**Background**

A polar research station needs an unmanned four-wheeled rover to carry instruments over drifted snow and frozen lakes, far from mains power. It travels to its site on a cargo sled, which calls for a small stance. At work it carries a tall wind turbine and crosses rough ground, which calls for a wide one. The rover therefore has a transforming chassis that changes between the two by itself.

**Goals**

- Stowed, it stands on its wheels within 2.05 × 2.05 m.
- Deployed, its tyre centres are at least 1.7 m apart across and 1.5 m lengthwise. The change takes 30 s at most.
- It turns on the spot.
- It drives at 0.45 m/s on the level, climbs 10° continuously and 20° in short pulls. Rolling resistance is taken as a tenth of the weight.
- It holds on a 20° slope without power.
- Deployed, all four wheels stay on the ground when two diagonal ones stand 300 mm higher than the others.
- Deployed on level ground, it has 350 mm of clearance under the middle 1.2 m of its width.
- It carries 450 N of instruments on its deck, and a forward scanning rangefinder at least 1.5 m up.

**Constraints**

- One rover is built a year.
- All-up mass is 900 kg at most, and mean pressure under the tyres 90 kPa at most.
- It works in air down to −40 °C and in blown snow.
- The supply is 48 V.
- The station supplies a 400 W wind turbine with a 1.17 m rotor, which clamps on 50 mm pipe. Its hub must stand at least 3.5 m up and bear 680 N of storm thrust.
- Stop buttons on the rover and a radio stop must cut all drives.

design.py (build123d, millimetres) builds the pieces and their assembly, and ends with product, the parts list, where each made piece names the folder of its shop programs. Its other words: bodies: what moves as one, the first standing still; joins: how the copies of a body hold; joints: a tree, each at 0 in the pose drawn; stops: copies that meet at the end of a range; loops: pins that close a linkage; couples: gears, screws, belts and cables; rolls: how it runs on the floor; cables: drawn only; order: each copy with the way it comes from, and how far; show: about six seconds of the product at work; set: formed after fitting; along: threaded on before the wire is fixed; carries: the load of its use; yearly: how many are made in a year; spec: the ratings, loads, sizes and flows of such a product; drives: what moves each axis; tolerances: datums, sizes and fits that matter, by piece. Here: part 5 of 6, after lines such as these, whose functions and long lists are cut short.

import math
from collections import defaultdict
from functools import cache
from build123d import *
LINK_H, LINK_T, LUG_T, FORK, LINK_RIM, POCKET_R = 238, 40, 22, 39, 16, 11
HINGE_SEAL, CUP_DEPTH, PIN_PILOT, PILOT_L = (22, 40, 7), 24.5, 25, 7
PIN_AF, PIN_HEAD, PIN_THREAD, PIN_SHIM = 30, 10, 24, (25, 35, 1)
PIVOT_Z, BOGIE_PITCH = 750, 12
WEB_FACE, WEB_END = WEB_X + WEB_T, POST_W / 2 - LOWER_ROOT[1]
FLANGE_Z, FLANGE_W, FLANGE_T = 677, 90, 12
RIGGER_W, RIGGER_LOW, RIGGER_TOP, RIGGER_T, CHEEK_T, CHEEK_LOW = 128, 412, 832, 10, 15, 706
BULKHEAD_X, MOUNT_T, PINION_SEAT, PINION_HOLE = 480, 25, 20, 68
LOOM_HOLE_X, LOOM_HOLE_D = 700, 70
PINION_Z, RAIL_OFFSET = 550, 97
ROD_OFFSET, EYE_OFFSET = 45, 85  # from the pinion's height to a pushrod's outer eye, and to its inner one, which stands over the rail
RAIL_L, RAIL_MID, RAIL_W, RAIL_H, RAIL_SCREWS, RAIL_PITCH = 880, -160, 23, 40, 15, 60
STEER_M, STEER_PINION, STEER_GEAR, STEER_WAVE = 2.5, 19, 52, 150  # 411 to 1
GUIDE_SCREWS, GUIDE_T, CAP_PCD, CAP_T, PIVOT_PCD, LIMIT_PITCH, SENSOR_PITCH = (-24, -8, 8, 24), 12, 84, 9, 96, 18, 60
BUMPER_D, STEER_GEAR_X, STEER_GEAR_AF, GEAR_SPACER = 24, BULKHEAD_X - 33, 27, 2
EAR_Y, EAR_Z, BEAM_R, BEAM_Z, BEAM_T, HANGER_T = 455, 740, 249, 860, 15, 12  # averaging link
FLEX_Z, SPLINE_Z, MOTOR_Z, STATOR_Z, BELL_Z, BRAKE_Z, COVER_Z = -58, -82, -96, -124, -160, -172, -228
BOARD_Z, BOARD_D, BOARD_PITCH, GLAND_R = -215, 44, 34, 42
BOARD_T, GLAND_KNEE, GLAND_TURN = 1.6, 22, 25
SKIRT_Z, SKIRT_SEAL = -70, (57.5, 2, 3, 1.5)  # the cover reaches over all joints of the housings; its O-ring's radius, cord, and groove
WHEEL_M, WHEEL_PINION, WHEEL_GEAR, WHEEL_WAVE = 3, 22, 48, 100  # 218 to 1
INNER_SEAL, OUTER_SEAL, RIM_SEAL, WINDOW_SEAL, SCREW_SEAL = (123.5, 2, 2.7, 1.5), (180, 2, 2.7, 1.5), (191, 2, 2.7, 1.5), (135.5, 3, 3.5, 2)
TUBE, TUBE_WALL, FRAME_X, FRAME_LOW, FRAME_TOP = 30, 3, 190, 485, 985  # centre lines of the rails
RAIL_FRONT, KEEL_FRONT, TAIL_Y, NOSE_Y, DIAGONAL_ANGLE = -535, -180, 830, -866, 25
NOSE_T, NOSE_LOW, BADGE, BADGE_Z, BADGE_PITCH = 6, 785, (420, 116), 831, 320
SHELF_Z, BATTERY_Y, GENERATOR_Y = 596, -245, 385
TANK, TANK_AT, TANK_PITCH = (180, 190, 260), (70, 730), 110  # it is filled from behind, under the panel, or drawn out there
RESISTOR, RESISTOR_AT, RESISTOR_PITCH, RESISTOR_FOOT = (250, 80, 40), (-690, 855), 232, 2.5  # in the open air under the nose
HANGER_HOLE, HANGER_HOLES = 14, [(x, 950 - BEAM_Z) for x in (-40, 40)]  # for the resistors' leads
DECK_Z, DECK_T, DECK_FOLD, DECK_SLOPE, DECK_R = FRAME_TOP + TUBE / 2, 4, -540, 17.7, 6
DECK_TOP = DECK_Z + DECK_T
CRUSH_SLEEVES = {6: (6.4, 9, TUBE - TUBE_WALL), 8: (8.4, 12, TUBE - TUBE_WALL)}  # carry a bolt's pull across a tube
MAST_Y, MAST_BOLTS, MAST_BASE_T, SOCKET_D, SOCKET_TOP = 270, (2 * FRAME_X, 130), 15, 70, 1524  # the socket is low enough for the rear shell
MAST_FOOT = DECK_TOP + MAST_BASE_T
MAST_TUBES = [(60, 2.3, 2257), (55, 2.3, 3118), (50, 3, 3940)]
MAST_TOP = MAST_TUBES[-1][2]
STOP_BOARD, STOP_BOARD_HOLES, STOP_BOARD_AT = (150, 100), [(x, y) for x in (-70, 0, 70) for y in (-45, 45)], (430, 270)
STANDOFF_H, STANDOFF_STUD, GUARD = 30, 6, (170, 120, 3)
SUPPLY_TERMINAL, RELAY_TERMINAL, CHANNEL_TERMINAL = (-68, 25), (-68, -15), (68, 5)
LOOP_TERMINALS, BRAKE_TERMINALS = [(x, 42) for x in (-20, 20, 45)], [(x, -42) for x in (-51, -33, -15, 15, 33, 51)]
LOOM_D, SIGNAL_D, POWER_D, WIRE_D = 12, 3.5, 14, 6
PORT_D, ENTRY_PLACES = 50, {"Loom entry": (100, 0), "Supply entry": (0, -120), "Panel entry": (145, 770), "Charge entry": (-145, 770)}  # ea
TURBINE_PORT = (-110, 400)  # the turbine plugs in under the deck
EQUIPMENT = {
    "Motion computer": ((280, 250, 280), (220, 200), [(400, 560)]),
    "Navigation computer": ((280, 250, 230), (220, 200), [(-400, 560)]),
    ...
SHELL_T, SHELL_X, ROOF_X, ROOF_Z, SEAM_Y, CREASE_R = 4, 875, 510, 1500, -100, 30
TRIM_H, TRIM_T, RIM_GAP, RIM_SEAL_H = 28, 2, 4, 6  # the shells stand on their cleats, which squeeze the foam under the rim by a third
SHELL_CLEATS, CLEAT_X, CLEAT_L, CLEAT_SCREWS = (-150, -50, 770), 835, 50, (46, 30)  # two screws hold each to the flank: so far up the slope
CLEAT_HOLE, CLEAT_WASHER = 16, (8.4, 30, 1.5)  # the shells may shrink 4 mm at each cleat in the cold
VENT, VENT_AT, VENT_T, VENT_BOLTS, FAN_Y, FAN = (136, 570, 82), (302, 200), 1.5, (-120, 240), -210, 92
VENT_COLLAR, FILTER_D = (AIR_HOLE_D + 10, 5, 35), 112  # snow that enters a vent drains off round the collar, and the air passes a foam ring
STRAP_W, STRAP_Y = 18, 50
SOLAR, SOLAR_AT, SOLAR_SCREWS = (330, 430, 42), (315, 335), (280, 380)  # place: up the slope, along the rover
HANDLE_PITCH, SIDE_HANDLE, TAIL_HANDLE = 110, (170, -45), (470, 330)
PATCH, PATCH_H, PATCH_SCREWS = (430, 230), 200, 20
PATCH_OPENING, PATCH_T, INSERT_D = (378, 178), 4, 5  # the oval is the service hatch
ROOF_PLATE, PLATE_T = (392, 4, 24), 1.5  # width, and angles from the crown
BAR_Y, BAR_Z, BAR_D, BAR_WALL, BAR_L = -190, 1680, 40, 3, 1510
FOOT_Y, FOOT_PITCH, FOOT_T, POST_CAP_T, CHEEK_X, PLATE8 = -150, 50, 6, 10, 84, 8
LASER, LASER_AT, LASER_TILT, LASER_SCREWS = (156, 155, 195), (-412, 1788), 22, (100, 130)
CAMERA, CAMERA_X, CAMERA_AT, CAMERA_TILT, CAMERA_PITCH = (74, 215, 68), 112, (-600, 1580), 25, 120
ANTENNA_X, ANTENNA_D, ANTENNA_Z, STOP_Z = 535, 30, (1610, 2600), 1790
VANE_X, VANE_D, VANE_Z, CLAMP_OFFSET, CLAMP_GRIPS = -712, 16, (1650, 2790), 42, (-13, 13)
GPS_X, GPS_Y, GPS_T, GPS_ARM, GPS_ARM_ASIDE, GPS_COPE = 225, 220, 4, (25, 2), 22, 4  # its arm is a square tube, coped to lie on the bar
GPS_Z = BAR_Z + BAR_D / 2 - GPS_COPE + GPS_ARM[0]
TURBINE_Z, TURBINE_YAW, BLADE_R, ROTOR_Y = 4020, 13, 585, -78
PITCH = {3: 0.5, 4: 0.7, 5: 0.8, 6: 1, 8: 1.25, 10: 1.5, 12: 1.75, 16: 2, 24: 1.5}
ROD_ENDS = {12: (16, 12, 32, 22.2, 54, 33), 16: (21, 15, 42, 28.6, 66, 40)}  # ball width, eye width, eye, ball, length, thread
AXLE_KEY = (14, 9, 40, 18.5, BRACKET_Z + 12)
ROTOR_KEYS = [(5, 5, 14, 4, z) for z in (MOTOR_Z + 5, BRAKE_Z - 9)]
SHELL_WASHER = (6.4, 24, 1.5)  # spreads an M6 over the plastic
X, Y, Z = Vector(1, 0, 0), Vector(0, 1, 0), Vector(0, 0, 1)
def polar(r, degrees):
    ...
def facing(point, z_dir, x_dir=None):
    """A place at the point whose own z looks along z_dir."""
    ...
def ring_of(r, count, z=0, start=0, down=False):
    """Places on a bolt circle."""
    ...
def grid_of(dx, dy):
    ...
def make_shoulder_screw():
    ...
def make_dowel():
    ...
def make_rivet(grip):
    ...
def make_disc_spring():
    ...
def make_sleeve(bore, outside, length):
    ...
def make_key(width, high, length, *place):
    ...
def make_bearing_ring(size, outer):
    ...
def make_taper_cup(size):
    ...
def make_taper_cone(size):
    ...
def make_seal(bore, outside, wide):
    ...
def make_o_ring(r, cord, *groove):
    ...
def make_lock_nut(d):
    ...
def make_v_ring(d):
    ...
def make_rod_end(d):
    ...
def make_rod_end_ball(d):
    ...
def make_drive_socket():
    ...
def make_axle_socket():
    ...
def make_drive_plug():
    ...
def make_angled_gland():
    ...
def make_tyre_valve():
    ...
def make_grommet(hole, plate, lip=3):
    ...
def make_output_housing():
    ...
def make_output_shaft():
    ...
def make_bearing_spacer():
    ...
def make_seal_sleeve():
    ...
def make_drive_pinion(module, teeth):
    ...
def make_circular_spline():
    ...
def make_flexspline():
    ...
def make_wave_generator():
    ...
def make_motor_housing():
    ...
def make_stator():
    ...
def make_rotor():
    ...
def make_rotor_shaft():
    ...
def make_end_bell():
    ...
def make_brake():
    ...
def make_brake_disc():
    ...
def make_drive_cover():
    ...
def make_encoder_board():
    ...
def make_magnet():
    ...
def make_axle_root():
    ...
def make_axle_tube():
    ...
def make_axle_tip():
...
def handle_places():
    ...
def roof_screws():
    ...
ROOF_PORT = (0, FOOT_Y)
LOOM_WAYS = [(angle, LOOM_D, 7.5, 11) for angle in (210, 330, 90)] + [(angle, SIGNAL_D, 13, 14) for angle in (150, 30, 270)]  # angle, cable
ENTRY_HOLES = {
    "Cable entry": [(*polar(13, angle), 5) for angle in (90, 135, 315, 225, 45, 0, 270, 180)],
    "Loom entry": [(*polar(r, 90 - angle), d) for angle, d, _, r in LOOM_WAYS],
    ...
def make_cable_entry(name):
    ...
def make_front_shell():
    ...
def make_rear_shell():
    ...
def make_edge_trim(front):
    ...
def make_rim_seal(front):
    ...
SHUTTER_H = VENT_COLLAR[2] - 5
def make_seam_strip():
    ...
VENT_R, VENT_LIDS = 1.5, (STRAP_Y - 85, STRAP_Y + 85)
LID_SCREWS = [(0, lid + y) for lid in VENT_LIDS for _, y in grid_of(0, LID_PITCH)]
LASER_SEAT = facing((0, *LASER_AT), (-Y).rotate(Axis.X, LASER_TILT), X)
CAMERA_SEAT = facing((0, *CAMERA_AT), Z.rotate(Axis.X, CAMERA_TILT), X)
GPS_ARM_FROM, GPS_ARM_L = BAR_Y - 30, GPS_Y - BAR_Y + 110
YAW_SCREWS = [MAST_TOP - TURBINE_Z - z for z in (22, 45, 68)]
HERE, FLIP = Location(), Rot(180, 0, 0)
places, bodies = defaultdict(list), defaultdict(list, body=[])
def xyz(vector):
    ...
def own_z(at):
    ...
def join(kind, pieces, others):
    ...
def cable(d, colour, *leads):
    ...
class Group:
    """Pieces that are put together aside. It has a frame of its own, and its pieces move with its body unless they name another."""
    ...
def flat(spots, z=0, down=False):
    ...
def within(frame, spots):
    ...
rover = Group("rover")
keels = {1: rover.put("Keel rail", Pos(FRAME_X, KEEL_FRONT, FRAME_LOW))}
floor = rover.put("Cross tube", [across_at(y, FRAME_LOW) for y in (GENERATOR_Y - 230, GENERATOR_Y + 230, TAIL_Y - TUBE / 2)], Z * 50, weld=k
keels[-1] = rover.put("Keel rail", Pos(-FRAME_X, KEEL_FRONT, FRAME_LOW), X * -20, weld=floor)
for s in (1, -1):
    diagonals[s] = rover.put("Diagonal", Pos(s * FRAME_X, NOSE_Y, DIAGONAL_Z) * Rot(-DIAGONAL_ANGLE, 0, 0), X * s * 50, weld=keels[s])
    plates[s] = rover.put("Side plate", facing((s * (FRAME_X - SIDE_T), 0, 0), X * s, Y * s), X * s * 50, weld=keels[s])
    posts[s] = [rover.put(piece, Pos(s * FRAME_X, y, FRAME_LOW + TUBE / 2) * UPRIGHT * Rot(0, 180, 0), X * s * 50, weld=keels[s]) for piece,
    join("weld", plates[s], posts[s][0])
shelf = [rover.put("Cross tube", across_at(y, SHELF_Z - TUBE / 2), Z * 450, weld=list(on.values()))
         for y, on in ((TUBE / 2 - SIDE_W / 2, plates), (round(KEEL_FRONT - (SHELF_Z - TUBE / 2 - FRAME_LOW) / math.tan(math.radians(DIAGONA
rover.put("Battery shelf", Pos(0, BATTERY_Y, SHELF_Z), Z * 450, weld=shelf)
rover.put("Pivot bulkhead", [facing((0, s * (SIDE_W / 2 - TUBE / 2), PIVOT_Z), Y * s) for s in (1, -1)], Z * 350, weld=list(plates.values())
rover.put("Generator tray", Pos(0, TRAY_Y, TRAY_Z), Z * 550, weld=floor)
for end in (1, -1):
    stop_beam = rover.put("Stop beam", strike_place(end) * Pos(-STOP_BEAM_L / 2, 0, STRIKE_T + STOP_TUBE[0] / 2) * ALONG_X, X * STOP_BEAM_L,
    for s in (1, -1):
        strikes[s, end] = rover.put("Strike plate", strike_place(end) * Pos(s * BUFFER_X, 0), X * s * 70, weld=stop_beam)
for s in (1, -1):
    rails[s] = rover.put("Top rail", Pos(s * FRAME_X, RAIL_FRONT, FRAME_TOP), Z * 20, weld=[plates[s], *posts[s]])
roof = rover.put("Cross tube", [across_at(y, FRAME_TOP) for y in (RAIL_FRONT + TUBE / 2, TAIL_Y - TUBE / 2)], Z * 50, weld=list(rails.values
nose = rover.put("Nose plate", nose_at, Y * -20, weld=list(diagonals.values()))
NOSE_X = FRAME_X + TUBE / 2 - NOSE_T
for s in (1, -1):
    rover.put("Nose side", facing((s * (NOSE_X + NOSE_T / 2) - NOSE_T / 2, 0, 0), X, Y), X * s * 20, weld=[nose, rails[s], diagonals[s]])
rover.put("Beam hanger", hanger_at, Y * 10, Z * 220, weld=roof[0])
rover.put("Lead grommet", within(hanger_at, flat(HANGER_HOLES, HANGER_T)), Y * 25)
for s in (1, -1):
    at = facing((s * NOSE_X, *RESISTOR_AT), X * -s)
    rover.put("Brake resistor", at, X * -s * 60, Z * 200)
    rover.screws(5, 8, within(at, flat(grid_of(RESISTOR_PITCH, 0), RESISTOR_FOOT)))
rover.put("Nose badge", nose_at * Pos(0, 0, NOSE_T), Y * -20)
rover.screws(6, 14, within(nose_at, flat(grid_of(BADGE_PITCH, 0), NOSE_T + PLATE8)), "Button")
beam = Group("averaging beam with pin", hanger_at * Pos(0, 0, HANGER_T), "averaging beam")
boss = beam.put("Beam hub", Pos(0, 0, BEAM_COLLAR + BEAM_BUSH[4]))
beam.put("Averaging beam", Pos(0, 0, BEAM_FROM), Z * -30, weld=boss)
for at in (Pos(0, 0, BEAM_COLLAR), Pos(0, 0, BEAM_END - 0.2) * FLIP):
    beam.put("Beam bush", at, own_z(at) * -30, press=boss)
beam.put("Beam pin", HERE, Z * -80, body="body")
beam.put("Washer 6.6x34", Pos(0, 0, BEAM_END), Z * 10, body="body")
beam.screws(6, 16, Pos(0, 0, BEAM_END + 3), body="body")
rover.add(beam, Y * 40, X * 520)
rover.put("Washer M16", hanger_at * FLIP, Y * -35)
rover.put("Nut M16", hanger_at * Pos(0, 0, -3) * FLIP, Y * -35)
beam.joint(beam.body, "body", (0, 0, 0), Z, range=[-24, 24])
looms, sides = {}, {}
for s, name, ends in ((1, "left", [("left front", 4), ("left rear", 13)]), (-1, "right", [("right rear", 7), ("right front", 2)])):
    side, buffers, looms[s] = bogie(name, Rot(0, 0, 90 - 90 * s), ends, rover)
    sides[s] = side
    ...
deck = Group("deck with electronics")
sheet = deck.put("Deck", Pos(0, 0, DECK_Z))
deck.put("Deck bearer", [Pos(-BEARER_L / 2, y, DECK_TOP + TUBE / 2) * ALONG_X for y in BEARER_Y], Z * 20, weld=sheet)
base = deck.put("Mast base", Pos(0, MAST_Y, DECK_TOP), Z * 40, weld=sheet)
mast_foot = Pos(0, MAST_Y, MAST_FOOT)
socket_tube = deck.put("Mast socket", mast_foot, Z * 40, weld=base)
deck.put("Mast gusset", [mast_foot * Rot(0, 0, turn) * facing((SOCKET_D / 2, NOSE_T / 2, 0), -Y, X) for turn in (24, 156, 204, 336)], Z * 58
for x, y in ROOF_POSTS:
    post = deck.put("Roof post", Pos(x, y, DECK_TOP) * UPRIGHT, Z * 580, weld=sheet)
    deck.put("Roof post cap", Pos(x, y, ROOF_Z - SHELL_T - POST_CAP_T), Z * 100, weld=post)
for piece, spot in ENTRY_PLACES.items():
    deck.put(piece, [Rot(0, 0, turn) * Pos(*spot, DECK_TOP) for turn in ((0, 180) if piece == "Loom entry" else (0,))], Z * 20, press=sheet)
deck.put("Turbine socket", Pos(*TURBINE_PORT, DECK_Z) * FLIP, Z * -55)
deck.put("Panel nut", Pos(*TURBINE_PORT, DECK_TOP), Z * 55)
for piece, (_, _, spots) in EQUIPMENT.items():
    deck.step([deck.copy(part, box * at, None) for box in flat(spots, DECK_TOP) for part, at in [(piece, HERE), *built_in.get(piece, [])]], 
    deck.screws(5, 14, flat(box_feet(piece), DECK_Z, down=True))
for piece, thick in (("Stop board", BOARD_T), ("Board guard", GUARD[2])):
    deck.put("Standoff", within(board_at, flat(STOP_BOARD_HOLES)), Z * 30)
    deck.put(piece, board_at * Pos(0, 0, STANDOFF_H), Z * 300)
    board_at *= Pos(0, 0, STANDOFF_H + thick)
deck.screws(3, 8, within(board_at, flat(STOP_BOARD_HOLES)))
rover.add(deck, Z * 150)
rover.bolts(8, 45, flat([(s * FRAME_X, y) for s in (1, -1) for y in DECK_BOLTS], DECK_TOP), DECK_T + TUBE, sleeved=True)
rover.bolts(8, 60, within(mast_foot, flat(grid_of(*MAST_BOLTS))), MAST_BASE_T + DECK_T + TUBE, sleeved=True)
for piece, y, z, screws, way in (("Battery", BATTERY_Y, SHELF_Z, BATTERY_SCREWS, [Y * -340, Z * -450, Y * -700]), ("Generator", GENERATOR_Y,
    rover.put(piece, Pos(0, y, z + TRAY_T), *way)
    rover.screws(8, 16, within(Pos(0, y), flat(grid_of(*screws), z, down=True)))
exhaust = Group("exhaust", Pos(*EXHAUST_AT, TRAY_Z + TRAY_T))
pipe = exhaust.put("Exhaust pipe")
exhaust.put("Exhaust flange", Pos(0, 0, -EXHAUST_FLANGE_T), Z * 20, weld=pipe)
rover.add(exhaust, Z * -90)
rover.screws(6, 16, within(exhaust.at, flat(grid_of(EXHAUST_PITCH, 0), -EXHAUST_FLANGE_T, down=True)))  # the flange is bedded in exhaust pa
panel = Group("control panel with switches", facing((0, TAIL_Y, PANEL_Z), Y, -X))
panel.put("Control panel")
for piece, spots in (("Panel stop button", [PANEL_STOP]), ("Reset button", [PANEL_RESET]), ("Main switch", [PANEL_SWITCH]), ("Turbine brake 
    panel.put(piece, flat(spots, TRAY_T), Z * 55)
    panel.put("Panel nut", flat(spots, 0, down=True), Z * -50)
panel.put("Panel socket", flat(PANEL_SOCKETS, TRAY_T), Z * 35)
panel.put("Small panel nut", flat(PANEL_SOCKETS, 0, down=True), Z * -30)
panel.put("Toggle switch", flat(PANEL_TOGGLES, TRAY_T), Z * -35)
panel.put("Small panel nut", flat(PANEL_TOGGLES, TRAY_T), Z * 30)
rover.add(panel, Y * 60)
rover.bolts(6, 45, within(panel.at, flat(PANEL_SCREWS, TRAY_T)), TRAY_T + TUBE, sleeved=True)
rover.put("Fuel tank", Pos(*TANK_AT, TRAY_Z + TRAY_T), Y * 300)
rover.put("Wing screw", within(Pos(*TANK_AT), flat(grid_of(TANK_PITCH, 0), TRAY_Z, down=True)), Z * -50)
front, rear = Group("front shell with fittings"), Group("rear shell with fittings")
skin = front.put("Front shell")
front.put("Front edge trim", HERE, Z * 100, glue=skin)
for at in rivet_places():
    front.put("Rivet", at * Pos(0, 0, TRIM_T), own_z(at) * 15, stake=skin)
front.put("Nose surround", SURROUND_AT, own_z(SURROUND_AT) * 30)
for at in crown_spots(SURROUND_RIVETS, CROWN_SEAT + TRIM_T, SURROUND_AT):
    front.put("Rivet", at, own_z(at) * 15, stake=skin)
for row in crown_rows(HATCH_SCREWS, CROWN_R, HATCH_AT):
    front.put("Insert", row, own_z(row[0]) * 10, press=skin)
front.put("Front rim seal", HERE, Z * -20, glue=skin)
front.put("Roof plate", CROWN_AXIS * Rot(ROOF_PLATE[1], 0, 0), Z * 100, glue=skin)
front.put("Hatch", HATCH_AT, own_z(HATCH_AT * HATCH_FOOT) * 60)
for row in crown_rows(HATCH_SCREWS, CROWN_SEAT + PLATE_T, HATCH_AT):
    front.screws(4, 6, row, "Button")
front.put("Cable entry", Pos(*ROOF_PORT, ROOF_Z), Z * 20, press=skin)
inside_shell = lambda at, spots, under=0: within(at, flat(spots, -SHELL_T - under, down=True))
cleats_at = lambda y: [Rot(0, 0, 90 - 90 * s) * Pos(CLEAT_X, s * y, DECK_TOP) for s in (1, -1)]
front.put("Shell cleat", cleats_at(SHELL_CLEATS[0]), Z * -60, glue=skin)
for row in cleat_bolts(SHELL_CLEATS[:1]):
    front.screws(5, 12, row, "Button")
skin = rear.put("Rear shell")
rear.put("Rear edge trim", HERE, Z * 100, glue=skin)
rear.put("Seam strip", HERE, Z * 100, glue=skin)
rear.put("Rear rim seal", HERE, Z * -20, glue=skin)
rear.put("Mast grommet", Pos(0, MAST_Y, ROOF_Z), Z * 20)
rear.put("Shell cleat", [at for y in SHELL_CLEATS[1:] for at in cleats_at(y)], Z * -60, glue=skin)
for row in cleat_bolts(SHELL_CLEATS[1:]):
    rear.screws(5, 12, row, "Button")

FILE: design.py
for s, name in ((1, "left"), (-1, "right")):
    vent = Group(f"{name} vent", Pos(s * VENT_AT[0], VENT_AT[1], ROOF_Z))
    hood = vent.put("Roof vent")
    vent.put("Clinch nut", flat(LID_SCREWS, VENT[2] - VENT_T), Z * -10, press=hood)
    vent.put("Vent lid", flat([(0, y) for y in VENT_LIDS], VENT[2]), Z * 10)
    vent.screws(4, 6, flat(LID_SCREWS, VENT[2] + PLATE_T), "Button")
    vent.put("Vent strap", Pos(0, STRAP_Y), Z * 100, glue=hood)
    vent.put("Fan", Pos(0, FAN_Y, VENT[2] - VENT_T), Z * -90)
    vent.screws(4, 12, within(Pos(0, FAN_Y), flat(grid_of(FAN - 9.5, FAN - 9.5), VENT[2])), "Button")
    rear.put("Vent pillar", within(vent.at, flat([(0, y) for y in VENT_BOLTS])), Z * 20)
    collar = rear.put("Vent collar", vent.at, Z * 20, glue=skin)
    rear.put("Vent shutter", vent.at * (HERE if s > 0 else Pos(0, 0, SHUTTER_H) * FLIP), Z * 50, glue=collar)  # the left fan blows out, the right one in
    rear.put("Vent filter", vent.at * Pos(0, 0, VENT_COLLAR[2]), Z * 20, glue=collar)
    rear.add(vent, Z * 100)
    rear.put("Shell washer", inside_shell(vent.at, [(0, y) for y in VENT_BOLTS]), Z * -10)
    rear.bolts(6, 100, within(vent.at, flat([(0, y) for y in VENT_BOLTS], VENT[2])), VENT[2] + SHELL_T + SHELL_WASHER[2])
    at = on_flank(s, *SOLAR_AT)
    rear.put("Solar panel", at, own_z(at) * 20)
    rear.put("Panel ledge", at * facing((-SOLAR[0] / 2, 0, 0), Y, -X), own_z(at) * 40, glue=skin)
    rear.put("Shell washer", inside_shell(at, grid_of(*SOLAR_SCREWS)), own_z(at) * -10)
    rear.screws(6, 16, inside_shell(at, grid_of(*SOLAR_SCREWS), SHELL_WASHER[2]))
for at in handle_places():
    rear.put("Handle", at, own_z(at) * 20)
    rear.put("Shell washer", inside_shell(at, grid_of(HANDLE_PITCH, 0)), own_z(at) * -10)
    rear.screws(6, 16, inside_shell(at, grid_of(HANDLE_PITCH, 0), SHELL_WASHER[2]))
patch_at = on_tail(0, PATCH_H)
rear.put("Insert", within(patch_at, flat(patch_screws())), own_z(patch_at) * 10, press=skin)
rover.add(front, Z * 700)

# ---------------------------------------------------------------- sensor frame and masts
sensors = Group("sensor frame")
upright = lambda x: facing((x - PLATE8 / 2, 0, 0), X, Y)
bar = sensors.put("Sensor bar", facing((-BAR_L / 2, BAR_Y, BAR_Z), X))
cheeks = [sensors.put("Sensor cheek", upright(s * CHEEK_X), X * s * BAR_L / 2, weld=bar) for s in (1, -1)]
sensors.put("Laser plate", LASER_SEAT * Pos(0, 0, -NOSE_T), own_z(LASER_SEAT) * 20, X * 200, weld=cheeks)
sensors.put("Camera plate", CAMERA_SEAT, own_z(CAMERA_SEAT) * -20, weld=cheeks)
for s in (1, -1):
    gusset = sensors.put("Bar gusset", upright(s * FRAME_X), X * s * BAR_L / 2, weld=bar)
    sensors.put("Bar foot", Pos(s * FRAME_X, FOOT_Y - 28, ROOF_Z), Z * -30, weld=gusset)
arm = sensors.put("Antenna arm", Pos(GPS_X + GPS_ARM_ASIDE, GPS_ARM_FROM, GPS_Z - GPS_ARM[0] / 2), Z * 40, weld=bar)
sensors.put("Ground plane", Pos(GPS_X, GPS_Y, GPS_Z), Z * 120, weld=arm)
sensors.put("Satellite antenna", Pos(GPS_X, GPS_Y, GPS_Z + GPS_T), Z * 120)
sensors.screws(5, 14, within(Pos(GPS_X, GPS_Y), ring_of(45, 2, GPS_Z, down=True)))
sensors.unit({"Laser scanner": None, "Laser window": None}, LASER_SEAT, own_z(LASER_SEAT) * 10, Z.rotate(Axis.X, LASER_TILT) * 250)
sensors.screws(8, 16, within(LASER_SEAT, flat(grid_of(*LASER_SCREWS), -NOSE_T, down=True)))
sensors.put("Camera", within(CAMERA_SEAT, flat(grid_of(2 * CAMERA_X, 0))), own_z(CAMERA_SEAT) * -20)
sensors.screws(6, 12, within(CAMERA_SEAT, flat(grid_of(2 * CAMERA_X, CAMERA_PITCH), TRAY_T)), "Button")
for piece, x in (("Antenna clamp", ANTENNA_X), ("Anemometer clamp", VANE_X)):
    sensors.put(piece, Pos(x, BAR_Y, BAR_Z), X * math.copysign(BAR_L / 2 + 40 - abs(x), x))
    sensors.screws(8, 12, [facing((x + grip, BAR_Y - BAR_D / 2 - 12, BAR_Z), -Y) for grip in CLAMP_GRIPS], "Set")
for s in (1, -1):
    sensors.put("Bar plug", facing((s * BAR_L / 2, BAR_Y, BAR_Z), X * s), X * s * 25, press=bar)
rover.add(sensors, Z * 120)
rover.screws(8, 20, [Pos(at) * Pos(0, 0, FOOT_T) for at in roof_screws()])

stem_y = BAR_Y + CLAMP_OFFSET
antenna = Group("antenna with stop button", Pos(ANTENNA_X, stem_y))
foot, _ = antenna.unit({"Antenna base": None, "Antenna rod": None}, HERE)
station = [antenna.copy("Stop station", Pos(0, 0, STOP_Z), None), antenna.copy("Stop mushroom", facing((0, -50, STOP_Z), -Y), None)]
antenna.step(station, [Z * -220])
join("clamp", station[0], foot)
rover.add(antenna, Z * 120)
rover.screws(8, 12, facing((ANTENNA_X, stem_y + ANTENNA_D / 2 + 12, BAR_Z), Y), "Set")
rover.put("Anemometer mast", Pos(VANE_X, stem_y, VANE_Z[0]), Z * 80)
rover.screws(8, 20, facing((VANE_X, stem_y + VANE_D / 2 + 20, BAR_Z), Y), "Set")
rover.unit({"Anemometer": None, "Anemometer cups": "anemometer"}, Pos(VANE_X, stem_y, VANE_Z[1]), Z * 50)
rover.screws(4, 10, facing((VANE_X + VANE_D / 2 + 10, stem_y, VANE_Z[1] - 10), X), "Set")
rover.joint("anemometer", "body", (VANE_X, stem_y, VANE_Z[1]), Z)

# The rear shell lifts off the socket and slides back under the sensor frame. First the turbine is braked at the panel and its mast drawn, and the shell's plug is pulled through the hatch
rover.add(rear, Z * 34, Y * 1100)
under_cleats = [at * Pos(0, 0, -DECK_T) * FLIP for y in SHELL_CLEATS for at in cleats_at(y)]
rover.put("Cleat washer", under_cleats, Z * -30)
rover.put("Wing screw", [at * Pos(0, 0, CLEAT_WASHER[2]) for at in under_cleats], Z * -30)
rover.put("Oval patch", patch_at, Y * 40)
rover.screws(4, 8, within(patch_at, flat(patch_screws(), PATCH_T)), "Button")

pole = socket_tube
for k, ((outside, mouth), (d, _, _)) in enumerate(zip(MAST_STEPS, MAST_TUBES)):
    at = Pos(0, MAST_Y, mouth)
    collar = rover.put(f"Mast collar {outside}", at, Z * 50, clamp=pole)
    pole = rover.put(f"Mast tube {d}", mast_foot, Z * (mouth + 60 - MAST_FOOT), clamp=collar)
    rover.screws(6, 25, within(at, collar_screws(k)))
turbine = Group("turbine", Pos(0, MAST_Y, TURBINE_Z) * Rot(0, 0, -TURBINE_YAW))
spinner = facing((0, ROTOR_Y, 0), -Y, X)
parts = [turbine.copy("Turbine yaw clamp", HERE, None), turbine.copy("Turbine body", HERE, "turbine yaw"), turbine.copy("Turbine rotor", spinner, "turbine rotor")]
turbine.steps = rover.steps
turbine.step(parts, [Z * 120])
turbine.screws(5, 25, [facing((13, 40, z), X) for z in YAW_SCREWS])
turbine.put("Turbine nose cone", spinner, Y * -20, body="turbine rotor", snap=parts[2])
join("clamp", parts[0], pole)
turbine.joint("turbine yaw", "body", (0, 0, 0), Z, holds_by="load")
turbine.joint("turbine rotor", "turbine yaw", (0, ROTOR_Y, 0), -Y, holds_by="load")

# ---------------------------------------------------------------- cables
def backward(leads):
    return [[body, point, xyz(-Vector(way))] for body, point, way in leads[::-1]]


def socket(piece, k=0, aside=0, up=0):
    (_, wide, high), _, spots = EQUIPMENT[piece]
    return Vector(spots[k][0] + aside, spots[k][1] - wide / 2 - 6, DECK_TOP + high / 2 + up)


def rising(plug, d, z):
    """Out of a socket that faces forward, and up to z."""
    return [rover.lead(plug, -Y), rover.lead(plug + (Z - Y) * 3.5 * d, Z), rover.lead((plug.X, plug.Y - 3.5 * d, z), Z)]


def around_posts(a, b, way):
    """Points that lead a level cable past the mast and the roof posts."""
    leads = []
    for x, y in sorted([(0, MAST_Y), *ROOF_POSTS], key=lambda post: way.dot(Vector(post))):
        off, side = Vector(x, y, a.Z) - a, way.cross(Z)
        if 0 < off.dot(way) < (b - a).length and abs(off.dot(side)) < 50:
            leads.append(rover.lead(a + off - side * math.copysign(55, off.dot(side)), way))
    return leads


def arch(start, end, d):
    """Over the boxes from one rising cable to another."""
    a, b = Vector(start[-1][1]), Vector(end[-1][1])
    way, r = (b - a - Z * (b.Z - a.Z)).normalized(), min(4 * d, math.dist((a.X, a.Y), (b.X, b.Y)) / 2)
    a, b = a + (way + Z) * r, b + (Z - way) * r
    return start + [rover.lead(a, way), *around_posts(a, b, way)] + [rover.lead(b, way)] * ((a - b).length > d) + backward(end)


def patch(d, colour, z, a, b):
    cable(d, colour, *arch(rising(a, d, z), rising(b, d, z), d))


def from_below(entry, k, z, start=DECK_Z - 20):
    """Up through one of an entry's holes."""
    (x, y), hole = ENTRY_PLACES[entry], ENTRY_HOLES[entry][k]
    return [rover.lead((x + hole[0], y + hole[1], height), Z) for height in (start, z)]


def terminal(x, y, z):
    """From the stop board, out sideways under its guard, and up to z."""
    at = Vector(STOP_BOARD_AT[0] + x, STOP_BOARD_AT[1] + y, DECK_TOP + STANDOFF_H + BOARD_T)
    out = X * math.copysign(1, x) if abs(x) > 60 else Y * math.copysign(1, y)
    return [rover.lead(at, Z), rover.lead(at + Z * 16 + out * 16, out), rover.lead(at + Z * 34 + out * 34, Z), rover.lead(at + Z * (z - at.Z) + out * 34, Z)]


for n, s in enumerate((1, -1)):
    side = sides[s]
    mount = Group("body", side.at)

    def through_pivot(k, plug, z):
        """From a socket down through the deck and out along the hollow pivot."""
        angle, d, r, _ = LOOM_WAYS[k]
        y, up = polar(r, angle)
        port = [mount.lead(point, Z) for _, point, _ in from_below("Loom entry", k, z)]
        return arch(rising(plug, d, z), port, d) + [mount.lead((22 + up, y, PIVOT_Z + 45 + up), -Z), mount.lead((66, y, PIVOT_Z + up), X), side.lead((WEB_FACE, y, PIVOT_Z + up), X)]

    for k, loom in enumerate(looms[s]):
        y = polar(LOOM_WAYS[k][2], LOOM_WAYS[k][0])[0]
        cable(LOOM_D, "red", *through_pivot(k, socket("Servo amplifier", 3 * n + k, up=7), 1145 + 16 * k),
              side.lead((BULKHEAD_X + MOUNT_T, 1.5 * y, PIVOT_Z + (12 if k == 2 else -2)), X), *loom)
        patch(8, "orange", 1210 + 10 * k, socket("Bus bar", aside=s * (34 + 10 * k), up=6), socket("Servo amplifier", 3 * n + k, -7, -8))
        patch(SIGNAL_D, "grey", 1310 + 5 * k, socket("Motion computer", aside=s * (10 + 6 * k)), socket("Servo amplifier", 3 * n + k, 10, -5))
    for k, e in enumerate((-1, 1, 0)):
        way = [side.lead((WEB_FACE + 22, 22 * e, PIVOT_Z - 25), (0, 0.4 * e, -1))]
        if e:
            y, top = LIMITS[e > 0], FLANGE_Z + FLANGE_T + 4
            way += [side.lead((WEB_FACE + 15, 46 * e, top + 4), Y * e), side.lead((WEB_FACE + 10, 100 * e, top), Y * e), side.lead((WEB_FACE + 5, y - 16 * e, top), Y * e), side.lead((WEB_FACE + 4, y, top - 16), -Z), side.lead((WEB_FACE + 4, y, PINION_Z + ROD_OFFSET + 15), -Z)]
        else:
            way += [side.lead((WEB_FACE + FLANGE_W, 10, CHEEK_LOW - 6), X), side.lead((BULKHEAD_X - 50, 90, 690), X), side.lead((BULKHEAD_X + MOUNT_T + 5, 90, PINION_Z + 50), -Z), side.lead((BULKHEAD_X + MOUNT_T + 5, 37, PINION_Z), -Y)]
        cable(SIGNAL_D, "black", *through_pivot(3 + k, socket("Motion computer", aside=s * (34 + 6 * k)), 1330 + 5 * k), *way)
    back, hub = on_flank(s, *SOLAR_AT), Vector(s * VENT_AT[0], VENT_AT[1], ROOF_Z)
    solar = [rover.lead((back * Pos(0, 0, -depth)).position, -own_z(back)) for depth in (0, 60)] + [rover.lead((s * 570, SOLAR_AT[1], z), Z) for z in (1250, 1300 + 10 * n)]
    cable(WIRE_D, "black", *arch(rising(socket("Shell socket", aside=s * 16, up=3), WIRE_D, 1300 + 10 * n), solar, WIRE_D))
    fan = [rover.lead(hub + Vector(20, FAN_Y + FAN / 2, 65), Y), rover.lead(hub + Vector(0, -30, 58), Y), rover.lead(hub + Z * 32, -Z), rover.lead(hub - Z * 40, -Z)]
    start = rising(socket("Shell socket", aside=s * 8, up=3), SIGNAL_D, 1400)
    level = hub - Vector(start[-1][1]) - Z * (hub.Z - 1400)
    cable(SIGNAL_D, "black", *start, *[rover.lead(Vector(start[-1][1]) + Z * 20 + level * part, level) for part in (0.04, 0.94)], *backward(fan))
    patch(WIRE_D, "orange", 1170, socket("Bus bar", aside=s * 62, up=-6), socket("Voltage converter", n, s * 22))
    x, z = s * HANGER_HOLES[1][0], BEAM_Z + HANGER_HOLES[1][1]
    cable(8, "orange", rover.lead((s * (NOSE_X - RESISTOR[2] / 2), RESISTOR_AT[0] + RESISTOR[0] / 2 - 20, RESISTOR_AT[1]), Y), rover.lead((x, RAIL_FRONT, z), Y), rover.lead((x, -400, z), Y), rover.lead((s * 11, -165, z), Y),
          *arch(from_below("Supply entry", 3 - n, 1100 + 10 * n), rising(socket("Brake chopper", aside=10 + 8 * s), 8, 1100 + 10 * n), 8))
patch(10, "orange", 1195, socket("Bus bar", aside=-54, up=5), socket("Brake chopper", aside=-16))
patch(WIRE_D, "black", 1350, socket("Shell socket", aside=-12, up=-4), socket("Charge controller", aside=14))
patch(SIGNAL_D, "black", 1320, socket("Voltage converter", 0, -22), socket("Fan thermostat", aside=10))
patch(SIGNAL_D, "black", 1130, socket("Fan thermostat", aside=-10), socket("Shell socket", aside=12, up=-4))

battery, OVER_BEAMS = Vector(0, BATTERY_Y - BATTERY[1] / 2 - 6, SHELF_Z + TRAY_T + BATTERY[2] / 2), 923
on_panel = lambda spot, aside=0, thread=22: (panel.at * Pos(spot[0] + aside, spot[1], TRAY_T - DEVICE_DEPTH[thread])).position
over_battery = lambda x, r=43: [rover.lead(battery + X * x, -Y), rover.lead(battery + Vector(x, -r, r), Z), rover.lead((x, battery.Y - r, OVER_BEAMS - r), Z), rover.lead((x, battery.Y, OVER_BEAMS), Y), rover.lead((x, -270, OVER_BEAMS), Y)]
cable(POWER_D, "red", *over_battery(70), rover.lead((70, 400, OVER_BEAMS), Y), rover.lead(on_panel(PANEL_SWITCH, -7), Y))
cable(POWER_D, "red", rover.lead(on_panel(PANEL_SWITCH, 7), -Y), rover.lead((30, 400, OVER_BEAMS), -Y), rover.lead((-9, -55, OVER_BEAMS), -Y),
      *arch(from_below("Supply entry", 0, 1140), rising(socket("Contactor", aside=9), POWER_D, 1140), POWER_D))
patch(POWER_D, "red", 1155, socket("Contactor", aside=-9), socket("Contactor", 1, 9))
patch(POWER_D, "red", 1185, socket("Contactor", 1, -9), socket("Bus bar", aside=-8, up=4))
patch(POWER_D, "red", 1170, socket("Contactor", aside=11, up=-6), socket("Bus bar", aside=23, up=-4))
cable(POWER_D, "black", *over_battery(40), rover.lead((9, -170, OVER_BEAMS), Y), *arch(from_below("Supply entry", 1, 1200), rising(socket("Bus bar", aside=8, up=4), POWER_D, 1200), POWER_D))
cable(5, "grey", *over_battery(-40), rover.lead((0, -185, OVER_BEAMS + 8), Y), *arch(from_below("Supply entry", 4, 1350), rising(socket("Motion computer", aside=-74), 5, 1350), 5))
on_generator = lambda x: rover.lead((x, GENERATOR_Y + 130, TRAY_Z + TRAY_T + GENERATOR[2]), Z)
cable(10, "orange", on_generator(-60), rover.lead((-70, 620, 935), Y), rover.lead((-70, 735, 945), Y), rover.lead((-105, 778, 948), -X),
      *arch(from_below("Charge entry", 1, 1105), rising(socket("Charge block", aside=-26), 10, 1105), 10))
cable(10, "red", rover.lead(on_panel(PANEL_SWITCH, -7), -Y), rover.lead((-35, 745, 890), (-1, 0, 0.5)), rover.lead((-112, 776, 933), (-1, 0, 0.2)),
      *arch(from_below("Charge entry", 0, 1125), rising(socket("Charge block", aside=-9), 10, 1125), 10))
patch(10, "black", 1290, socket("Charge block", aside=26), socket("Bus bar", aside=-22, up=-6))
patch(8, "orange", 1305, socket("Charge block", aside=9), socket("Charge controller", aside=-32))
for k, plug in enumerate((socket("Motion computer", aside=50, up=8), socket("Safety relay", 0, 12, 10))):
    cable(5, ("grey", "yellow")[k], on_generator(90 + 15 * k), rover.lead((120 + 15 * k, 700, 945), Y), *arch(from_below("Panel entry", 4 + 4 * k, 1345 - 55 * k), rising(plug, 5, 1345 - 55 * k), 5))
cable(8, "black", rover.lead((TANK_AT[0] - TANK[0] / 2, TANK_AT[1], 720), -X), rover.lead((-70, 680, 720), -Y), rover.lead((-70, GENERATOR_Y + GENERATOR[1] / 2, 720), -Y))  # fuel hose
cable(8, "black", rover.lead((0, MAST_Y + 11, MAST_TOP + 8), -Z), rover.lead((0, MAST_Y + 11, DECK_Z - 10), -Z), rover.lead((-55, 340, 940), (-1, 1, 0)), rover.lead((*TURBINE_PORT, DECK_Z - 26), Z))
for k, end in enumerate(([rover.lead((*TURBINE_PORT, z), Z) for z in (DECK_Z + 45, 1275)], rising(socket("Charge controller", aside=32), 8, 1325))):
    cable(8, "black", rover.lead(on_panel(PANEL_BRAKE, 10 * k - 5), -Y), *arch(from_below("Charge entry", 2 + k, end[-1][1][2], 942), end, 8))
patch(WIRE_D, "orange", 1260, socket("Bus bar", aside=-23, up=8), socket("Heater"))
for k, piece in enumerate(("Motion computer", "Navigation computer", "Science computer")):
    patch(WIRE_D, "blue", 1335 + 8 * k, socket("Terminal row", aside=-60 + 15 * k), socket(piece, aside=-62))
    patch(5, "grey", 1365 + 7 * k, socket("Network radio", aside=-30 + 12 * k), socket(piece, aside=62))
patch(8, "blue", 1360, socket("Voltage converter", 0, 10), socket("Terminal row", aside=-15))
patch(WIRE_D, "blue", 1105, socket("Voltage converter", 0, 0), socket("Network radio", aside=-45))
cable(WIRE_D, "blue", *arch(terminal(*SUPPLY_TERMINAL, 1235), rising(socket("Voltage converter", 1, 14), WIRE_D, 1235), WIRE_D))
for k, spot in enumerate((RELAY_TERMINAL, CHANNEL_TERMINAL)):
    cable(WIRE_D, "yellow", *arch(terminal(*spot, 1150 + 10 * k), rising(socket("Safety relay", 0, 8 * k - 16), WIRE_D, 1150 + 10 * k), WIRE_D))
    patch(5, "yellow", 1280 + 7 * k, socket("Safety relay", 0, 8 * k), socket("Contactor", k, up=10))
patch(SIGNAL_D, "grey", 1300, socket("Safety relay", 0, -12, 10), socket("Motion computer", aside=74))
under_switches = lambda spot, y: [rover.lead(on_panel(spot), -Y), rover.lead((on_panel(spot).X + 35, y, 822), X), rover.lead((100, y, 822), X)]
cable(5, "yellow", *under_switches(PANEL_RESET, 762), *arch(from_below("Panel entry", 5, 1310, 855), rising(socket("Safety relay", 0, 16), 5, 1310), 5))
for k in range(6):
    cable(SIGNAL_D, "yellow", *arch(terminal(*BRAKE_TERMINALS[k], 1250 + 5 * k), rising(socket("Servo amplifier", k, 4, -11), SIGNAL_D, 1250 + 5 * k), SIGNAL_D))
cable(5, "yellow", *under_switches(PANEL_STOP, 755), *arch(from_below("Panel entry", 6, 1295, 870), terminal(*LOOP_TERMINALS[0], 1295), 5))
cable(5, "yellow", *arch(terminal(*LOOP_TERMINALS[2], 1305), rising(socket("Network radio", aside=20), 5, 1305), 5))
for k, spot in enumerate(PANEL_SOCKETS):
    start = on_panel(spot, thread=12)
    cable(5, "grey", rover.lead(start, -Y), *arch(from_below("Panel entry", k, 1385 + 7 * k, start.Z + 28 + 8 * k), rising(socket("Science computer", aside=20 * k - 40), 5, 1385 + 7 * k), 5))
toggles = [on_panel(spot, thread=12) for spot in PANEL_TOGGLES]
for a, b in ((5, 4), (4, 3), (3, 0), (0, 1), (1, 2)):
    cable(SIGNAL_D, "grey", rover.lead(toggles[a], -Y), rover.lead((toggles[a] + toggles[b]) / 2 - Y * 17, toggles[b] - toggles[a]), rover.lead(toggles[b], Y))
cable(5, "grey", rover.lead(toggles[2], -Y), *arch(from_below("Panel entry", 7, 1105, 945), rising(socket("Input module", aside=20), 5, 1105), 5))
patch(5, "grey", 1315, socket("Input module", aside=-70), socket("Motion computer", aside=81))

# From the roof, along the bar and in by the cable entry
along_bar = lambda x, k: [rover.lead((x, BAR_Y + 46 + 7 * k, BAR_Z - 46), X * -x), rover.lead((math.copysign(70, x), BAR_Y + 46 + 7 * k, BAR_Z - 46), X * -x)]
seat = lambda at, point, way: rover.lead((at * Pos(point)).position, (at * Pos(way)).position - at.position)
roof_leads = [
    ([seat(LASER_SEAT, (35, LASER[2] / 2 + 18, 30), Y), rover.lead((30, -370, 1935), Y), rover.lead((15, -150, 1800), -Z)], socket("Navigation computer", aside=-20)),
    ([seat(LASER_SEAT, (-35, LASER[2] / 2 + 18, 30), Y), rover.lead((-30, -370, 1935), Y), rover.lead((-15, -150, 1800), -Z)], socket("Voltage converter", 1, -14)),
    *[([seat(CAMERA_SEAT, (s * CAMERA_X, CAMERA[1] / 2, -CAMERA[2] / 2), Y), rover.lead((s * 60, -300, 1600), Y), rover.lead((s * 20, -200, 1590), Y)], socket("Navigation computer", aside=10 + 10 * s)) for s in (1, -1)],
    ([rover.lead((GPS_X, GPS_Y, GPS_Z + GPS_T), -Z), rover.lead((GPS_X + 4, GPS_Y - 30, GPS_Z - 22), -Y), rover.lead((GPS_X + 4, -40, GPS_Z - 22), -Y), *along_bar(150, 3)], socket("Navigation computer", aside=40)),
    ([rover.lead((ANTENNA_X, stem_y, ANTENNA_Z[0]), -Z), rover.lead((ANTENNA_X - 45, stem_y, ANTENNA_Z[0] - 40), -X), *along_bar(300, 0)], socket("Network radio", aside=35)),
    ([rover.lead((ANTENNA_X, stem_y + 42, STOP_Z), Y), rover.lead((ANTENNA_X - 40, stem_y + 70, BAR_Z + 70), (-1, 0, -1)), *along_bar(300, 2)], None),
    ([rover.lead((VANE_X, stem_y, VANE_Z[1]), -Z), rover.lead((VANE_X, stem_y, VANE_Z[0] - 20), -Z), rover.lead((VANE_X + 45, stem_y, VANE_Z[0] - 65), X), *along_bar(-300, 0)], socket("Science computer", aside=40)),
]
for k, (outside, plug) in enumerate(roof_leads):
    x, y, _ = ENTRY_HOLES["Cable entry"][k]
    end = rising(plug, 5, 1400 + 6 * k) if plug else terminal(*LOOP_TERMINALS[1], 1400)
    drop = [rover.lead((ROOF_PORT[0] + x, ROOF_PORT[1] + y, z), -Z) for z in (ROOF_Z + 30, ROOF_Z - 20)]
    way = Vector(end[-1][1]) - Vector(drop[-1][1])
    way = (way - Z * way.Z).normalized()
    a, b = Vector(drop[-1][1]) + (way - Z) * 20, Vector(end[-1][1]) + (Z - way) * 20
    cable(5, "black", *outside, *drop, rover.lead(a, way), *around_posts(a, b, way), rover.lead(b, way), *backward(end))


# ================================================================ product
PLATE, SHEET, SHAFT, GEAR, WELDABLE = "aluminium 6061-T6", "aluminium 5052-H32", "alloy steel 42CrMo4", "case-hardening steel 16MnCr5", "structural steel S355"  # the 42CrMo4 comes quenched and tempered
STRONG = "aluminium 7075-T6"
DARK, GREY, BRIGHT, GOLD = "#45474b anodised aluminium", "#77797a anodised aluminium", "anodised aluminium", "#c8962e anodised aluminium"
WHITE, BROWN, RUBBER, BLACKENED, GROUND, ZINC = "#f1f0ea plastic", "#4a3a36 paint", "black rubber", "blackened steel", "ground steel", "zinc steel"


def female(d, start, end, pitch=None, at=(0, 0)):
    return {"male": False, "d": d, "pitch": pitch or PITCH[d], "from": [*at, start], "to": [*at, end]}


def male(*thread):
    return {**female(*thread), "male": True}


def feet(d, pitch, depth=14):
    return [female(d, 0, depth, at=at) for at in grid_of(*pitch)]


def rod_thread(d):
    length, thread = ROD_ENDS[d][4:]
    return {**male(d, 0, 0), "from": [length, 0, 0], "to": [length - thread, 0, 0]}


def lug_threads(length):
    return [female(PIN_THREAD, s * (LINK_H / 2 - PILOT_L), s * (LINK_H / 2 - LUG_T), at=(x, 0)) for x in (0, length) for s in (1, -1)]


def made(name, material, finish, *threads):
    return {"folder": name.lower().replace(" ", "_"), "material": material, "finish": finish, **({"threads": list(threads)} if threads else {})}


def bought(name, material, finish, grams, *threads):
    return {"bought": name, "material": material, "finish": finish, "grams": grams, **({"threads": list(threads)} if threads else {})}


STANDARDS = {"Cap screw": "ISO4762", "Button screw": "ISO7380", "Flat screw": "ISO10642", "Set screw": "ISO4026", "Nut": "ISO7040", "Thin nut": "ISO4035"}

if __name__ == "__main__":
    assembly = Compound(children=[
        *[at * make_output_housing() for at in places["Output housing"]],  # Output housing
        *[at * make_output_shaft() for at in places["Output shaft"]],  # Output shaft
        *[at * make_bearing_spacer() for at in places["Bearing spacer"]],  # Bearing spacer
        *[at * make_seal_sleeve() for at in places["Seal sleeve"]],  # Seal sleeve
        *[at * make_drive_pinion(WHEEL_M, WHEEL_PINION) for at in places["Wheel pinion"]],  # Wheel pinion
        *[at * make_drive_pinion(STEER_M, STEER_PINION) for at in places["Steering pinion"]],  # Steering pinion
        *[at * make_motor_housing() for at in places["Motor housing"]],  # Motor housing
        *[at * make_rotor_shaft() for at in places["Rotor shaft"]],  # Rotor shaft
        *[at * make_end_bell() for at in places["End bell"]],  # End bell
        *[at * make_drive_cover() for at in places["Drive cover"]],  # Drive cover
        *[at * make_encoder_board() for at in places["Encoder board"]],  # Encoder board
        *[at * make_circular_spline() for at in places["Circular spline 100"]],  # Circular spline 100
        *[at * make_flexspline() for at in places["Flexspline 100"]],  # Flexspline 100
        *[at * make_wave_generator() for at in places["Wave generator 100"]],  # Wave generator 100
        *[at * make_circular_spline() for at in places["Circular spline 150"]],  # Circular spline 150
        *[at * make_flexspline() for at in places["Flexspline 150"]],  # Flexspline 150
        *[at * make_wave_generator() for at in places["Wave generator 150"]],  # Wave generator 150
        *[at * make_stator() for at in places["Motor stator"]],  # Motor stator
        *[at * make_rotor() for at in places["Motor rotor"]],  # Motor rotor
        *[at * make_brake() for at in places["Brake"]],  # Brake
        *[at * make_brake_disc() for at in places["Brake disc"]],  # Brake disc
        *[at * make_magnet() for at in places["Encoder magnet"]],  # Encoder magnet
        *[at * make_sleeve(3.2, 6, BOARD_Z - COVER_Z - 6) for at in places["Board spacer"]],  # Board spacer
        *[at * make_sleeve(4.5, 20, 2) for at in places["Washer 4.5x20"]],  # Washer 4.5x20
        *[at * make_sleeve(6.6, 34, 3) for at in places["Washer 6.6x34"]],  # Washer 6.6x34
        *[at * make_drive_socket() for at in places["Drive socket"]],  # Drive socket
        *[at * make_axle_socket() for at in places["Axle socket"]],  # Axle socket
        *[at * make_drive_plug() for at in places["Drive plug"]],  # Drive plug
        *[at * make_o_ring(*SKIRT_SEAL) for at in places["Cover seal"]],  # Cover seal
        *[at * make_sleeve(5.7, 10, 1) for at in places["Bonded seal M5"]],  # Bonded seal M5
        *[at * make_angled_gland() for at in places["Angled gland"]],  # Angled gland
        *[at * make_key(*ROTOR_KEYS[0]) for at in places["Key 5x5x14"]],  # Key 5x5x14
        *[at * make_key(*AXLE_KEY) for at in places["Key 14x9x40"]],  # Key 14x9x40
        *[at * make_bearing_ring(6003, True) for at in places["Bearing 6003 outer ring"]],  # Bearing 6003 outer ring
        *[at * make_bearing_ring(6003, False) for at in places["Bearing 6003 inner ring"]],  # Bearing 6003 inner ring
        *[at * make_bearing_ring(22205, True) for at in places["Bearing 22205 outer ring"]],  # Bearing 22205 outer ring
        *[at * make_bearing_ring(22205, False) for at in places["Bearing 22205 inner ring"]],  # Bearing 22205 inner ring
        *[at * make_bearing_ring("NUP206", True) for at in places["Bearing NUP206 outer ring"]],  # Bearing NUP206 outer ring
        *[at * make_bearing_ring("NUP206", False) for at in places["Bearing NUP206 inner ring"]],  # Bearing NUP206 inner ring
        *[at * make_taper_cup(32203) for at in places["Bearing 32203 outer ring"]],  # Bearing 32203 outer ring
        *[at * make_taper_cone(32203) for at in places["Bearing 32203 inner ring"]],  # Bearing 32203 inner ring
        *[at * make_taper_cup(30208) for at in places["Bearing 30208 outer ring"]],  # Bearing 30208 outer ring
        *[at * make_taper_cone(30208) for at in places["Bearing 30208 inner ring"]],  # Bearing 30208 inner ring
        *[at * make_taper_cup(30211) for at in places["Bearing 30211 outer ring"]],  # Bearing 30211 outer ring
        *[at * make_taper_cone(30211) for at in places["Bearing 30211 inner ring"]],  # Bearing 30211 inner ring

        *[at * make_seal(*HINGE_SEAL) for at in places["Shaft seal 22"]],  # Shaft seal 22
        *[at * make_seal(40, 62, 7) for at in places["Shaft seal 40"]],  # Shaft seal 40
        *[at * make_seal(80, 100, 10) for at in places["Shaft seal 80"]],  # Shaft seal 80
        *[at * make_axle_root() for at in places["Axle root"]],  # Axle root
        *[at * make_axle_tube() for at in places["Axle tube"]],  # Axle tube
        *[at * make_axle_tip() for at in places["Axle tip"]],  # Axle tip
        *[at * make_inner_hub() for at in places["Inner hub"]],  # Inner hub
        *[at * make_hub_ring() for at in places["Hub ring"]],  # Hub ring
        *[at * make_drive_bracket() for at in places["Drive bracket"]],  # Drive bracket
        *[at * make_drive_steady() for at in places["Drive steady"]],  # Drive steady
        *[at * make_wheel_gear() for at in places["Wheel gear"]],  # Wheel gear
        *[at * make_lock_nut(40) for at in places["Lock nut M40"]],  # Lock nut M40
        *[at * make_disc_spring() for at in places["Disc spring"]],  # Disc spring
        *[at * make_drum() for at in places["Drum"]],  # Drum
        *[at * make_drum_disc() for at in places["Drum disc"]],  # Drum disc
        *[at * make_drum_ring() for at in places["Drum ring"]],  # Drum ring
        *[at * make_valve_boss() for at in places["Valve boss"]],  # Valve boss
        *[at * make_tyre_valve() for at in places["Tyre valve"]],  # Tyre valve
        *[at * make_o_ring(*INNER_SEAL) for at in places["Inner hub seal"]],  # Inner hub seal
        *[at * make_o_ring(*OUTER_SEAL) for at in places["Outer hub seal"]],  # Outer hub seal
        *[at * make_o_ring(*SCREW_SEAL) for at in places["Screw seal"]],  # Screw seal
        *[at * make_o_ring(*WINDOW_SEAL) for at in places["Window seal"]],  # Window seal
        *[at * make_outer_hub() for at in places["Outer hub"]],  # Outer hub
        *[at * make_hub_window() for at in places["Hub window"]],  # Hub window
        *[at * make_hub_cap() for at in places["Hub cap"]],  # Hub cap
        *[at * make_tyre() for at in places["Tyre"]],  # Tyre
        *[at * make_bead_lock() for at in places["Bead lock"]],  # Bead lock
        *[at * make_o_ring(*RIM_SEAL) for at in places["Rim seal"]],  # Rim seal
        *[at * make_rim_flange() for at in places["Rim flange"]],  # Rim flange
        *[at * make_bead_ring() for at in places["Bead ring"]],  # Bead ring
        *[at * make_ring_spacer() for at in places["Ring spacer"]],  # Ring spacer
        *[at * make_outer_ring() for at in places["Outer ring"]],  # Outer ring
        *[at * make_ring_cleat() for at in places["Ring cleat"]],  # Ring cleat
        *[at * make_inner_ring() for at in places["Inner ring"]],  # Inner ring
        *[at * make_cable_elbow() for at in places["Cable elbow"]],  # Cable elbow
        *[at * make_upper_link() for at in places["Upper link"]],  # Upper link
        *[at * make_lower_link() for at in places["Lower link"]],  # Lower link
        *[at * make_hinge_post(True) for at in places["Root post"]],  # Root post
        *[at * make_hinge_post() for at in places["Tip post"]],  # Tip post
        *[at * make_hinge_post(stop=True) for at in places["Stop post"]],  # Stop post
        *[at * make_hinge_pin() for at in places["Hinge pin"]],  # Hinge pin
        *[at * make_hinge_pin(ROD_DROP) for at in places["Rod pin"]],  # Rod pin
        *[at * make_sleeve(*PIN_SHIM) for at in places["Pin shim"]],  # Pin shim
        *[at * make_output_spine() for at in places["Output spine"]],  # Output spine
        *[at * make_output_spine(True) for at in places["Horned spine"]],  # Horned spine
        *[at * make_output_arm() for at in places["Output arm"]],  # Output arm
        *[at * make_pushrod() for at in places["Pushrod"]],  # Pushrod
        *[at * make_shoulder_screw() for at in places["Shoulder screw"]],  # Shoulder screw
        *[at * make_cable_clip() for at in places["Cable clip"]],  # Cable clip
        *[at * make_rod_end(16) for at in places["Rod end M16"]],  # Rod end M16
        *[at * make_rod_end_ball(16) for at in places["Rod end ball M16"]],  # Rod end ball M16
        *[at * make_rod_end(12) for at in places["Rod end M12"]],  # Rod end M12
        *[at * make_rod_end_ball(12) for at in places["Rod end ball M12"]],  # Rod end ball M12
        *[at * make_bogie_web() for at in places["Bogie web"]],  # Bogie web
        *[at * make_bogie_end() for at in places["Bogie end"]],  # Bogie end
        *[at * make_bogie_end(True) for at in places["Opposite bogie end"]],  # Opposite bogie end
        *[at * make_bogie_flange() for at in places["Bogie flange"]],  # Bogie flange
        *[at * make_rigger_brace() for at in places["Outrigger brace"]],  # Outrigger brace
        *[at * make_steering_bulkhead() for at in places["Steering bulkhead"]],  # Steering bulkhead
        *[at * make_rigger_cheek() for at in places["Outrigger cheek"]],  # Outrigger cheek
        *[at * make_rigger_top() for at in places["Outrigger top"]],  # Outrigger top
        *[at * make_rigger_end() for at in places["Outrigger end"]],  # Outrigger end
        *[at * make_gear_case() for at in places["Gear case"]],  # Gear case
        *[at * make_v_ring(33) for at in places["V-ring"]],  # V-ring
        *[at * make_steering_gear() for at in places["Steering gear"]],  # Steering gear
        *[at * make_rack_pinion() for at in places["Rack pinion"]],  # Rack pinion
        *[at * make_pinion_cap() for at in places["Pinion cap"]],  # Pinion cap
        *[at * make_sleeve(25.1, 33, GEAR_SPACER) for at in places["Gear spacer"]],  # Gear spacer
        *[at * make_grommet(LOOM_HOLE_D, RIGGER_T) for at in places["Loom grommet"]],  # Loom grommet
        *[at * make_rack() for at in places["Rack"]],  # Rack
        *[at * make_slide_bracket() for at in places["Slide bracket"]],  # Slide bracket
        *[at * make_rack_guide() for at in places["Rack guide"]],  # Rack guide
        *[at * make_rack_cover() for at in places["Rack cover"]],  # Rack cover
        *[at * make_sleeve(5.3, 10, RAIL_H) for at in places["Cover pillar"]],  # Cover pillar
        *[at * make_rail() for at in places["Rail"]],  # Rail
        *[at * make_carriage() for at in places["Rail carriage"]],  # Rail carriage
        *[at * make_bumper() for at in places["Rail bumper"]],  # Rail bumper
        *[at * make_flat_sensor(30, 18, 7, LIMIT_PITCH) for at in places["Limit switch"]],  # Limit switch
        *[at * make_flat_sensor(74, 30, 10, SENSOR_PITCH) for at in places["Steering angle sensor"]],  # Steering angle sensor
        *[at * make_pivot_cartridge() for at in places["Pivot cartridge"]],  # Pivot cartridge
        *[at * make_pivot_shaft() for at in places["Pivot shaft"]],  # Pivot shaft
        *[at * make_pivot_sleeve() for at in places["Pivot sleeve"]],  # Pivot sleeve
        *[at * make_lock_nut(55) for at in places["Lock nut M55"]],  # Lock nut M55
        places["Averaging beam"][0] * make_averaging_beam(),  # Averaging beam-1
        places["Beam hub"][0] * make_beam_hub(),  # Beam hub-1
        places["Beam pin"][0] * make_beam_pin(),  # Beam pin-1
        *[at * make_averaging_rod() for at in places["Averaging rod"]],  # Averaging rod
        *[at * make_beam_bush() for at in places["Beam bush"]],  # Beam bush
        places["Washer M16"][0] * make_sleeve(17, 30, 3),  # Washer M16-1
        *[at * make_sleeve(12.2, 17, BEAM_R - ROD_ENDS[12][0] / 2 - WEB_FACE) for at in places["Rod spacer"]],  # Rod spacer
        *[at * make_buffer() for at in places["Bogie buffer"]],  # Bogie buffer
        *[at * make_top_rail() for at in places["Top rail"]],  # Top rail
        *[at * make_keel_rail() for at in places["Keel rail"]],  # Keel rail
        *[at * make_diagonal() for at in places["Diagonal"]],  # Diagonal
        *[at * make_cross_tube() for at in places["Cross tube"]],  # Cross tube
        *[at * make_frame_post() for at in places["Frame post"]],  # Frame post
        *[at * make_tail_post() for at in places["Tail post"]],  # Tail post
        *[at * make_side_plate() for at in places["Side plate"]],  # Side plate
        *[at * make_pivot_bulkhead() for at in places["Pivot bulkhead"]],  # Pivot bulkhead
        *[at * make_stop_block() for at in places["Stop block"]],  # Stop block
        *[at * make_stop_beam() for at in places["Stop beam"]],  # Stop beam
        *[at * make_strike_plate() for at in places["Strike plate"]],  # Strike plate
        *[at * make_dowel() for at in places["Dowel"]],  # Dowel
        *[at * make_nose_side() for at in places["Nose side"]],  # Nose side
        places["Nose plate"][0] * make_nose_plate(),  # Nose plate-1
        places["Beam hanger"][0] * make_beam_hanger(),  # Beam hanger-1
        places["Battery shelf"][0] * make_battery_shelf(),  # Battery shelf-1
        places["Generator tray"][0] * make_generator_tray(),  # Generator tray-1
        places["Nose badge"][0] * make_nose_badge(),  # Nose badge-1
        places["Control panel"][0] * make_control_panel(),  # Control panel-1
        places["Battery"][0] * make_equipment(BATTERY, BATTERY_SCREWS, 8),  # Battery-1
        places["Generator"][0] * make_generator(),  # Generator-1
        places["Fuel tank"][0] * make_fuel_tank(),  # Fuel tank-1
        places["Exhaust pipe"][0] * make_exhaust_pipe(),  # Exhaust pipe-1
        places["Exhaust flange"][0] * make_exhaust_flange(),  # Exhaust flange-1
        *[at * make_resistor() for at in places["Brake resistor"]],  # Brake resistor
        *[at * make_grommet(HANGER_HOLE, HANGER_T, 0.8) for at in places["Lead grommet"]],  # Lead grommet
        places["Panel stop button"][0] * make_panel_device(44, 39),  # Panel stop button-1
        places["Reset button"][0] * make_panel_device(32, 28),  # Reset button-1
        places["Main switch"][0] * make_panel_device(40, 28, True),  # Main switch-1
        places["Turbine brake switch"][0] * make_panel_device(36, 26, True),  # Turbine brake switch-1
        *[at * make_data_socket() for at in places["Panel socket"]],  # Panel socket
        *[at * make_toggle_switch() for at in places["Toggle switch"]],  # Toggle switch
        *[at * make_sleeve(*CRUSH_SLEEVES[6]) for at in places["Crush sleeve M6"]],  # Crush sleeve M6
        *[at * make_sleeve(*CRUSH_SLEEVES[8]) for at in places["Crush sleeve M8"]],  # Crush sleeve M8
        *[at * make_panel_nut(22, 27, 5) for at in places["Panel nut"]],  # Panel nut
        *[at * make_panel_nut(12, 15, 3) for at in places["Small panel nut"]],  # Small panel nut
        places["Deck"][0] * make_deck(),  # Deck-1
        *[at * make_deck_bearer() for at in places["Deck bearer"]],  # Deck bearer
        places["Mast base"][0] * make_mast_base(),  # Mast base-1
        places["Mast socket"][0] * make_mast_socket(),  # Mast socket-1
        *[at * make_mast_gusset() for at in places["Mast gusset"]],  # Mast gusset
        *[at * make_roof_post() for at in places["Roof post"]],  # Roof post
        *[at * make_roof_post_cap() for at in places["Roof post cap"]],  # Roof post cap
        places["Stop board"][0] * make_stop_board(),  # Stop board-1
        *[at * make_standoff() for at in places["Standoff"]],  # Standoff
        places["Board guard"][0] * make_board_guard(),  # Board guard-1
        *[at * make_cable_entry("Loom entry") for at in places["Loom entry"]],  # Loom entry
        places["Supply entry"][0] * make_cable_entry("Supply entry"),  # Supply entry-1
        places["Panel entry"][0] * make_cable_entry("Panel entry"),  # Panel entry-1
        places["Charge entry"][0] * make_cable_entry("Charge entry"),  # Charge entry-1
        places["Motion computer"][0] * make_card_cage(),  # Motion computer-1
        places["Cage cards"][0] * make_cage_cards(),  # Cage cards-1
        places["Navigation computer"][0] * make_equipment(*EQUIPMENT["Navigation computer"][:2]),  # Navigation computer-1
        places["Science computer"][0] * make_fan_case(),  # Science computer-1
        *[at * make_case_fan() for at in places["Case fan"]],  # Case fan
        *[at * make_equipment(*EQUIPMENT["Servo amplifier"][:2]) for at in places["Servo amplifier"]],  # Servo amplifier
        *[at * make_equipment(*EQUIPMENT["Voltage converter"][:2]) for at in places["Voltage converter"]],  # Voltage converter
        places["Charge controller"][0] * make_equipment(*EQUIPMENT["Charge controller"][:2]),  # Charge controller-1
        places["Network radio"][0] * make_equipment(*EQUIPMENT["Network radio"][:2]),  # Network radio-1
        *[at * make_equipment(*EQUIPMENT["Contactor"][:2]) for at in places["Contactor"]],  # Contactor
        places["Safety relay"][0] * make_equipment(*EQUIPMENT["Safety relay"][:2]),  # Safety relay-1
        places["Bus bar"][0] * make_equipment(*EQUIPMENT["Bus bar"][:2]),  # Bus bar-1
        places["Heater"][0] * make_equipment(*EQUIPMENT["Heater"][:2]),  # Heater-1
        places["Brake chopper"][0] * make_equipment(*EQUIPMENT["Brake chopper"][:2]),  # Brake chopper-1
        places["Charge block"][0] * make_terminal_row(*EQUIPMENT["Charge block"][:2]),  # Charge block-1
        places["Terminal row"][0] * make_terminal_row(*EQUIPMENT["Terminal row"][:2]),  # Terminal row-1
        places["Input module"][0] * make_equipment(*EQUIPMENT["Input module"][:2]),  # Input module-1
        places["Fan thermostat"][0] * make_equipment(*EQUIPMENT["Fan thermostat"][:2]),  # Fan thermostat-1
        places["Shell socket"][0] * make_equipment(*EQUIPMENT["Shell socket"][:2]),  # Shell socket-1
        places["Front shell"][0] * make_front_shell(),  # Front shell-1
        places["Rear shell"][0] * make_rear_shell(),  # Rear shell-1
        places["Front edge trim"][0] * make_edge_trim(True),  # Front edge trim-1
        places["Rear edge trim"][0] * make_edge_trim(False),  # Rear edge trim-1
        places["Seam strip"][0] * make_seam_strip(),  # Seam strip-1
        *[at * make_rivet(TRIM_T + SHELL_T + 0.05) for at in places["Rivet"]],  # Rivet
        places["Front rim seal"][0] * make_rim_seal(True),  # Front rim seal-1
        places["Rear rim seal"][0] * make_rim_seal(False),  # Rear rim seal-1
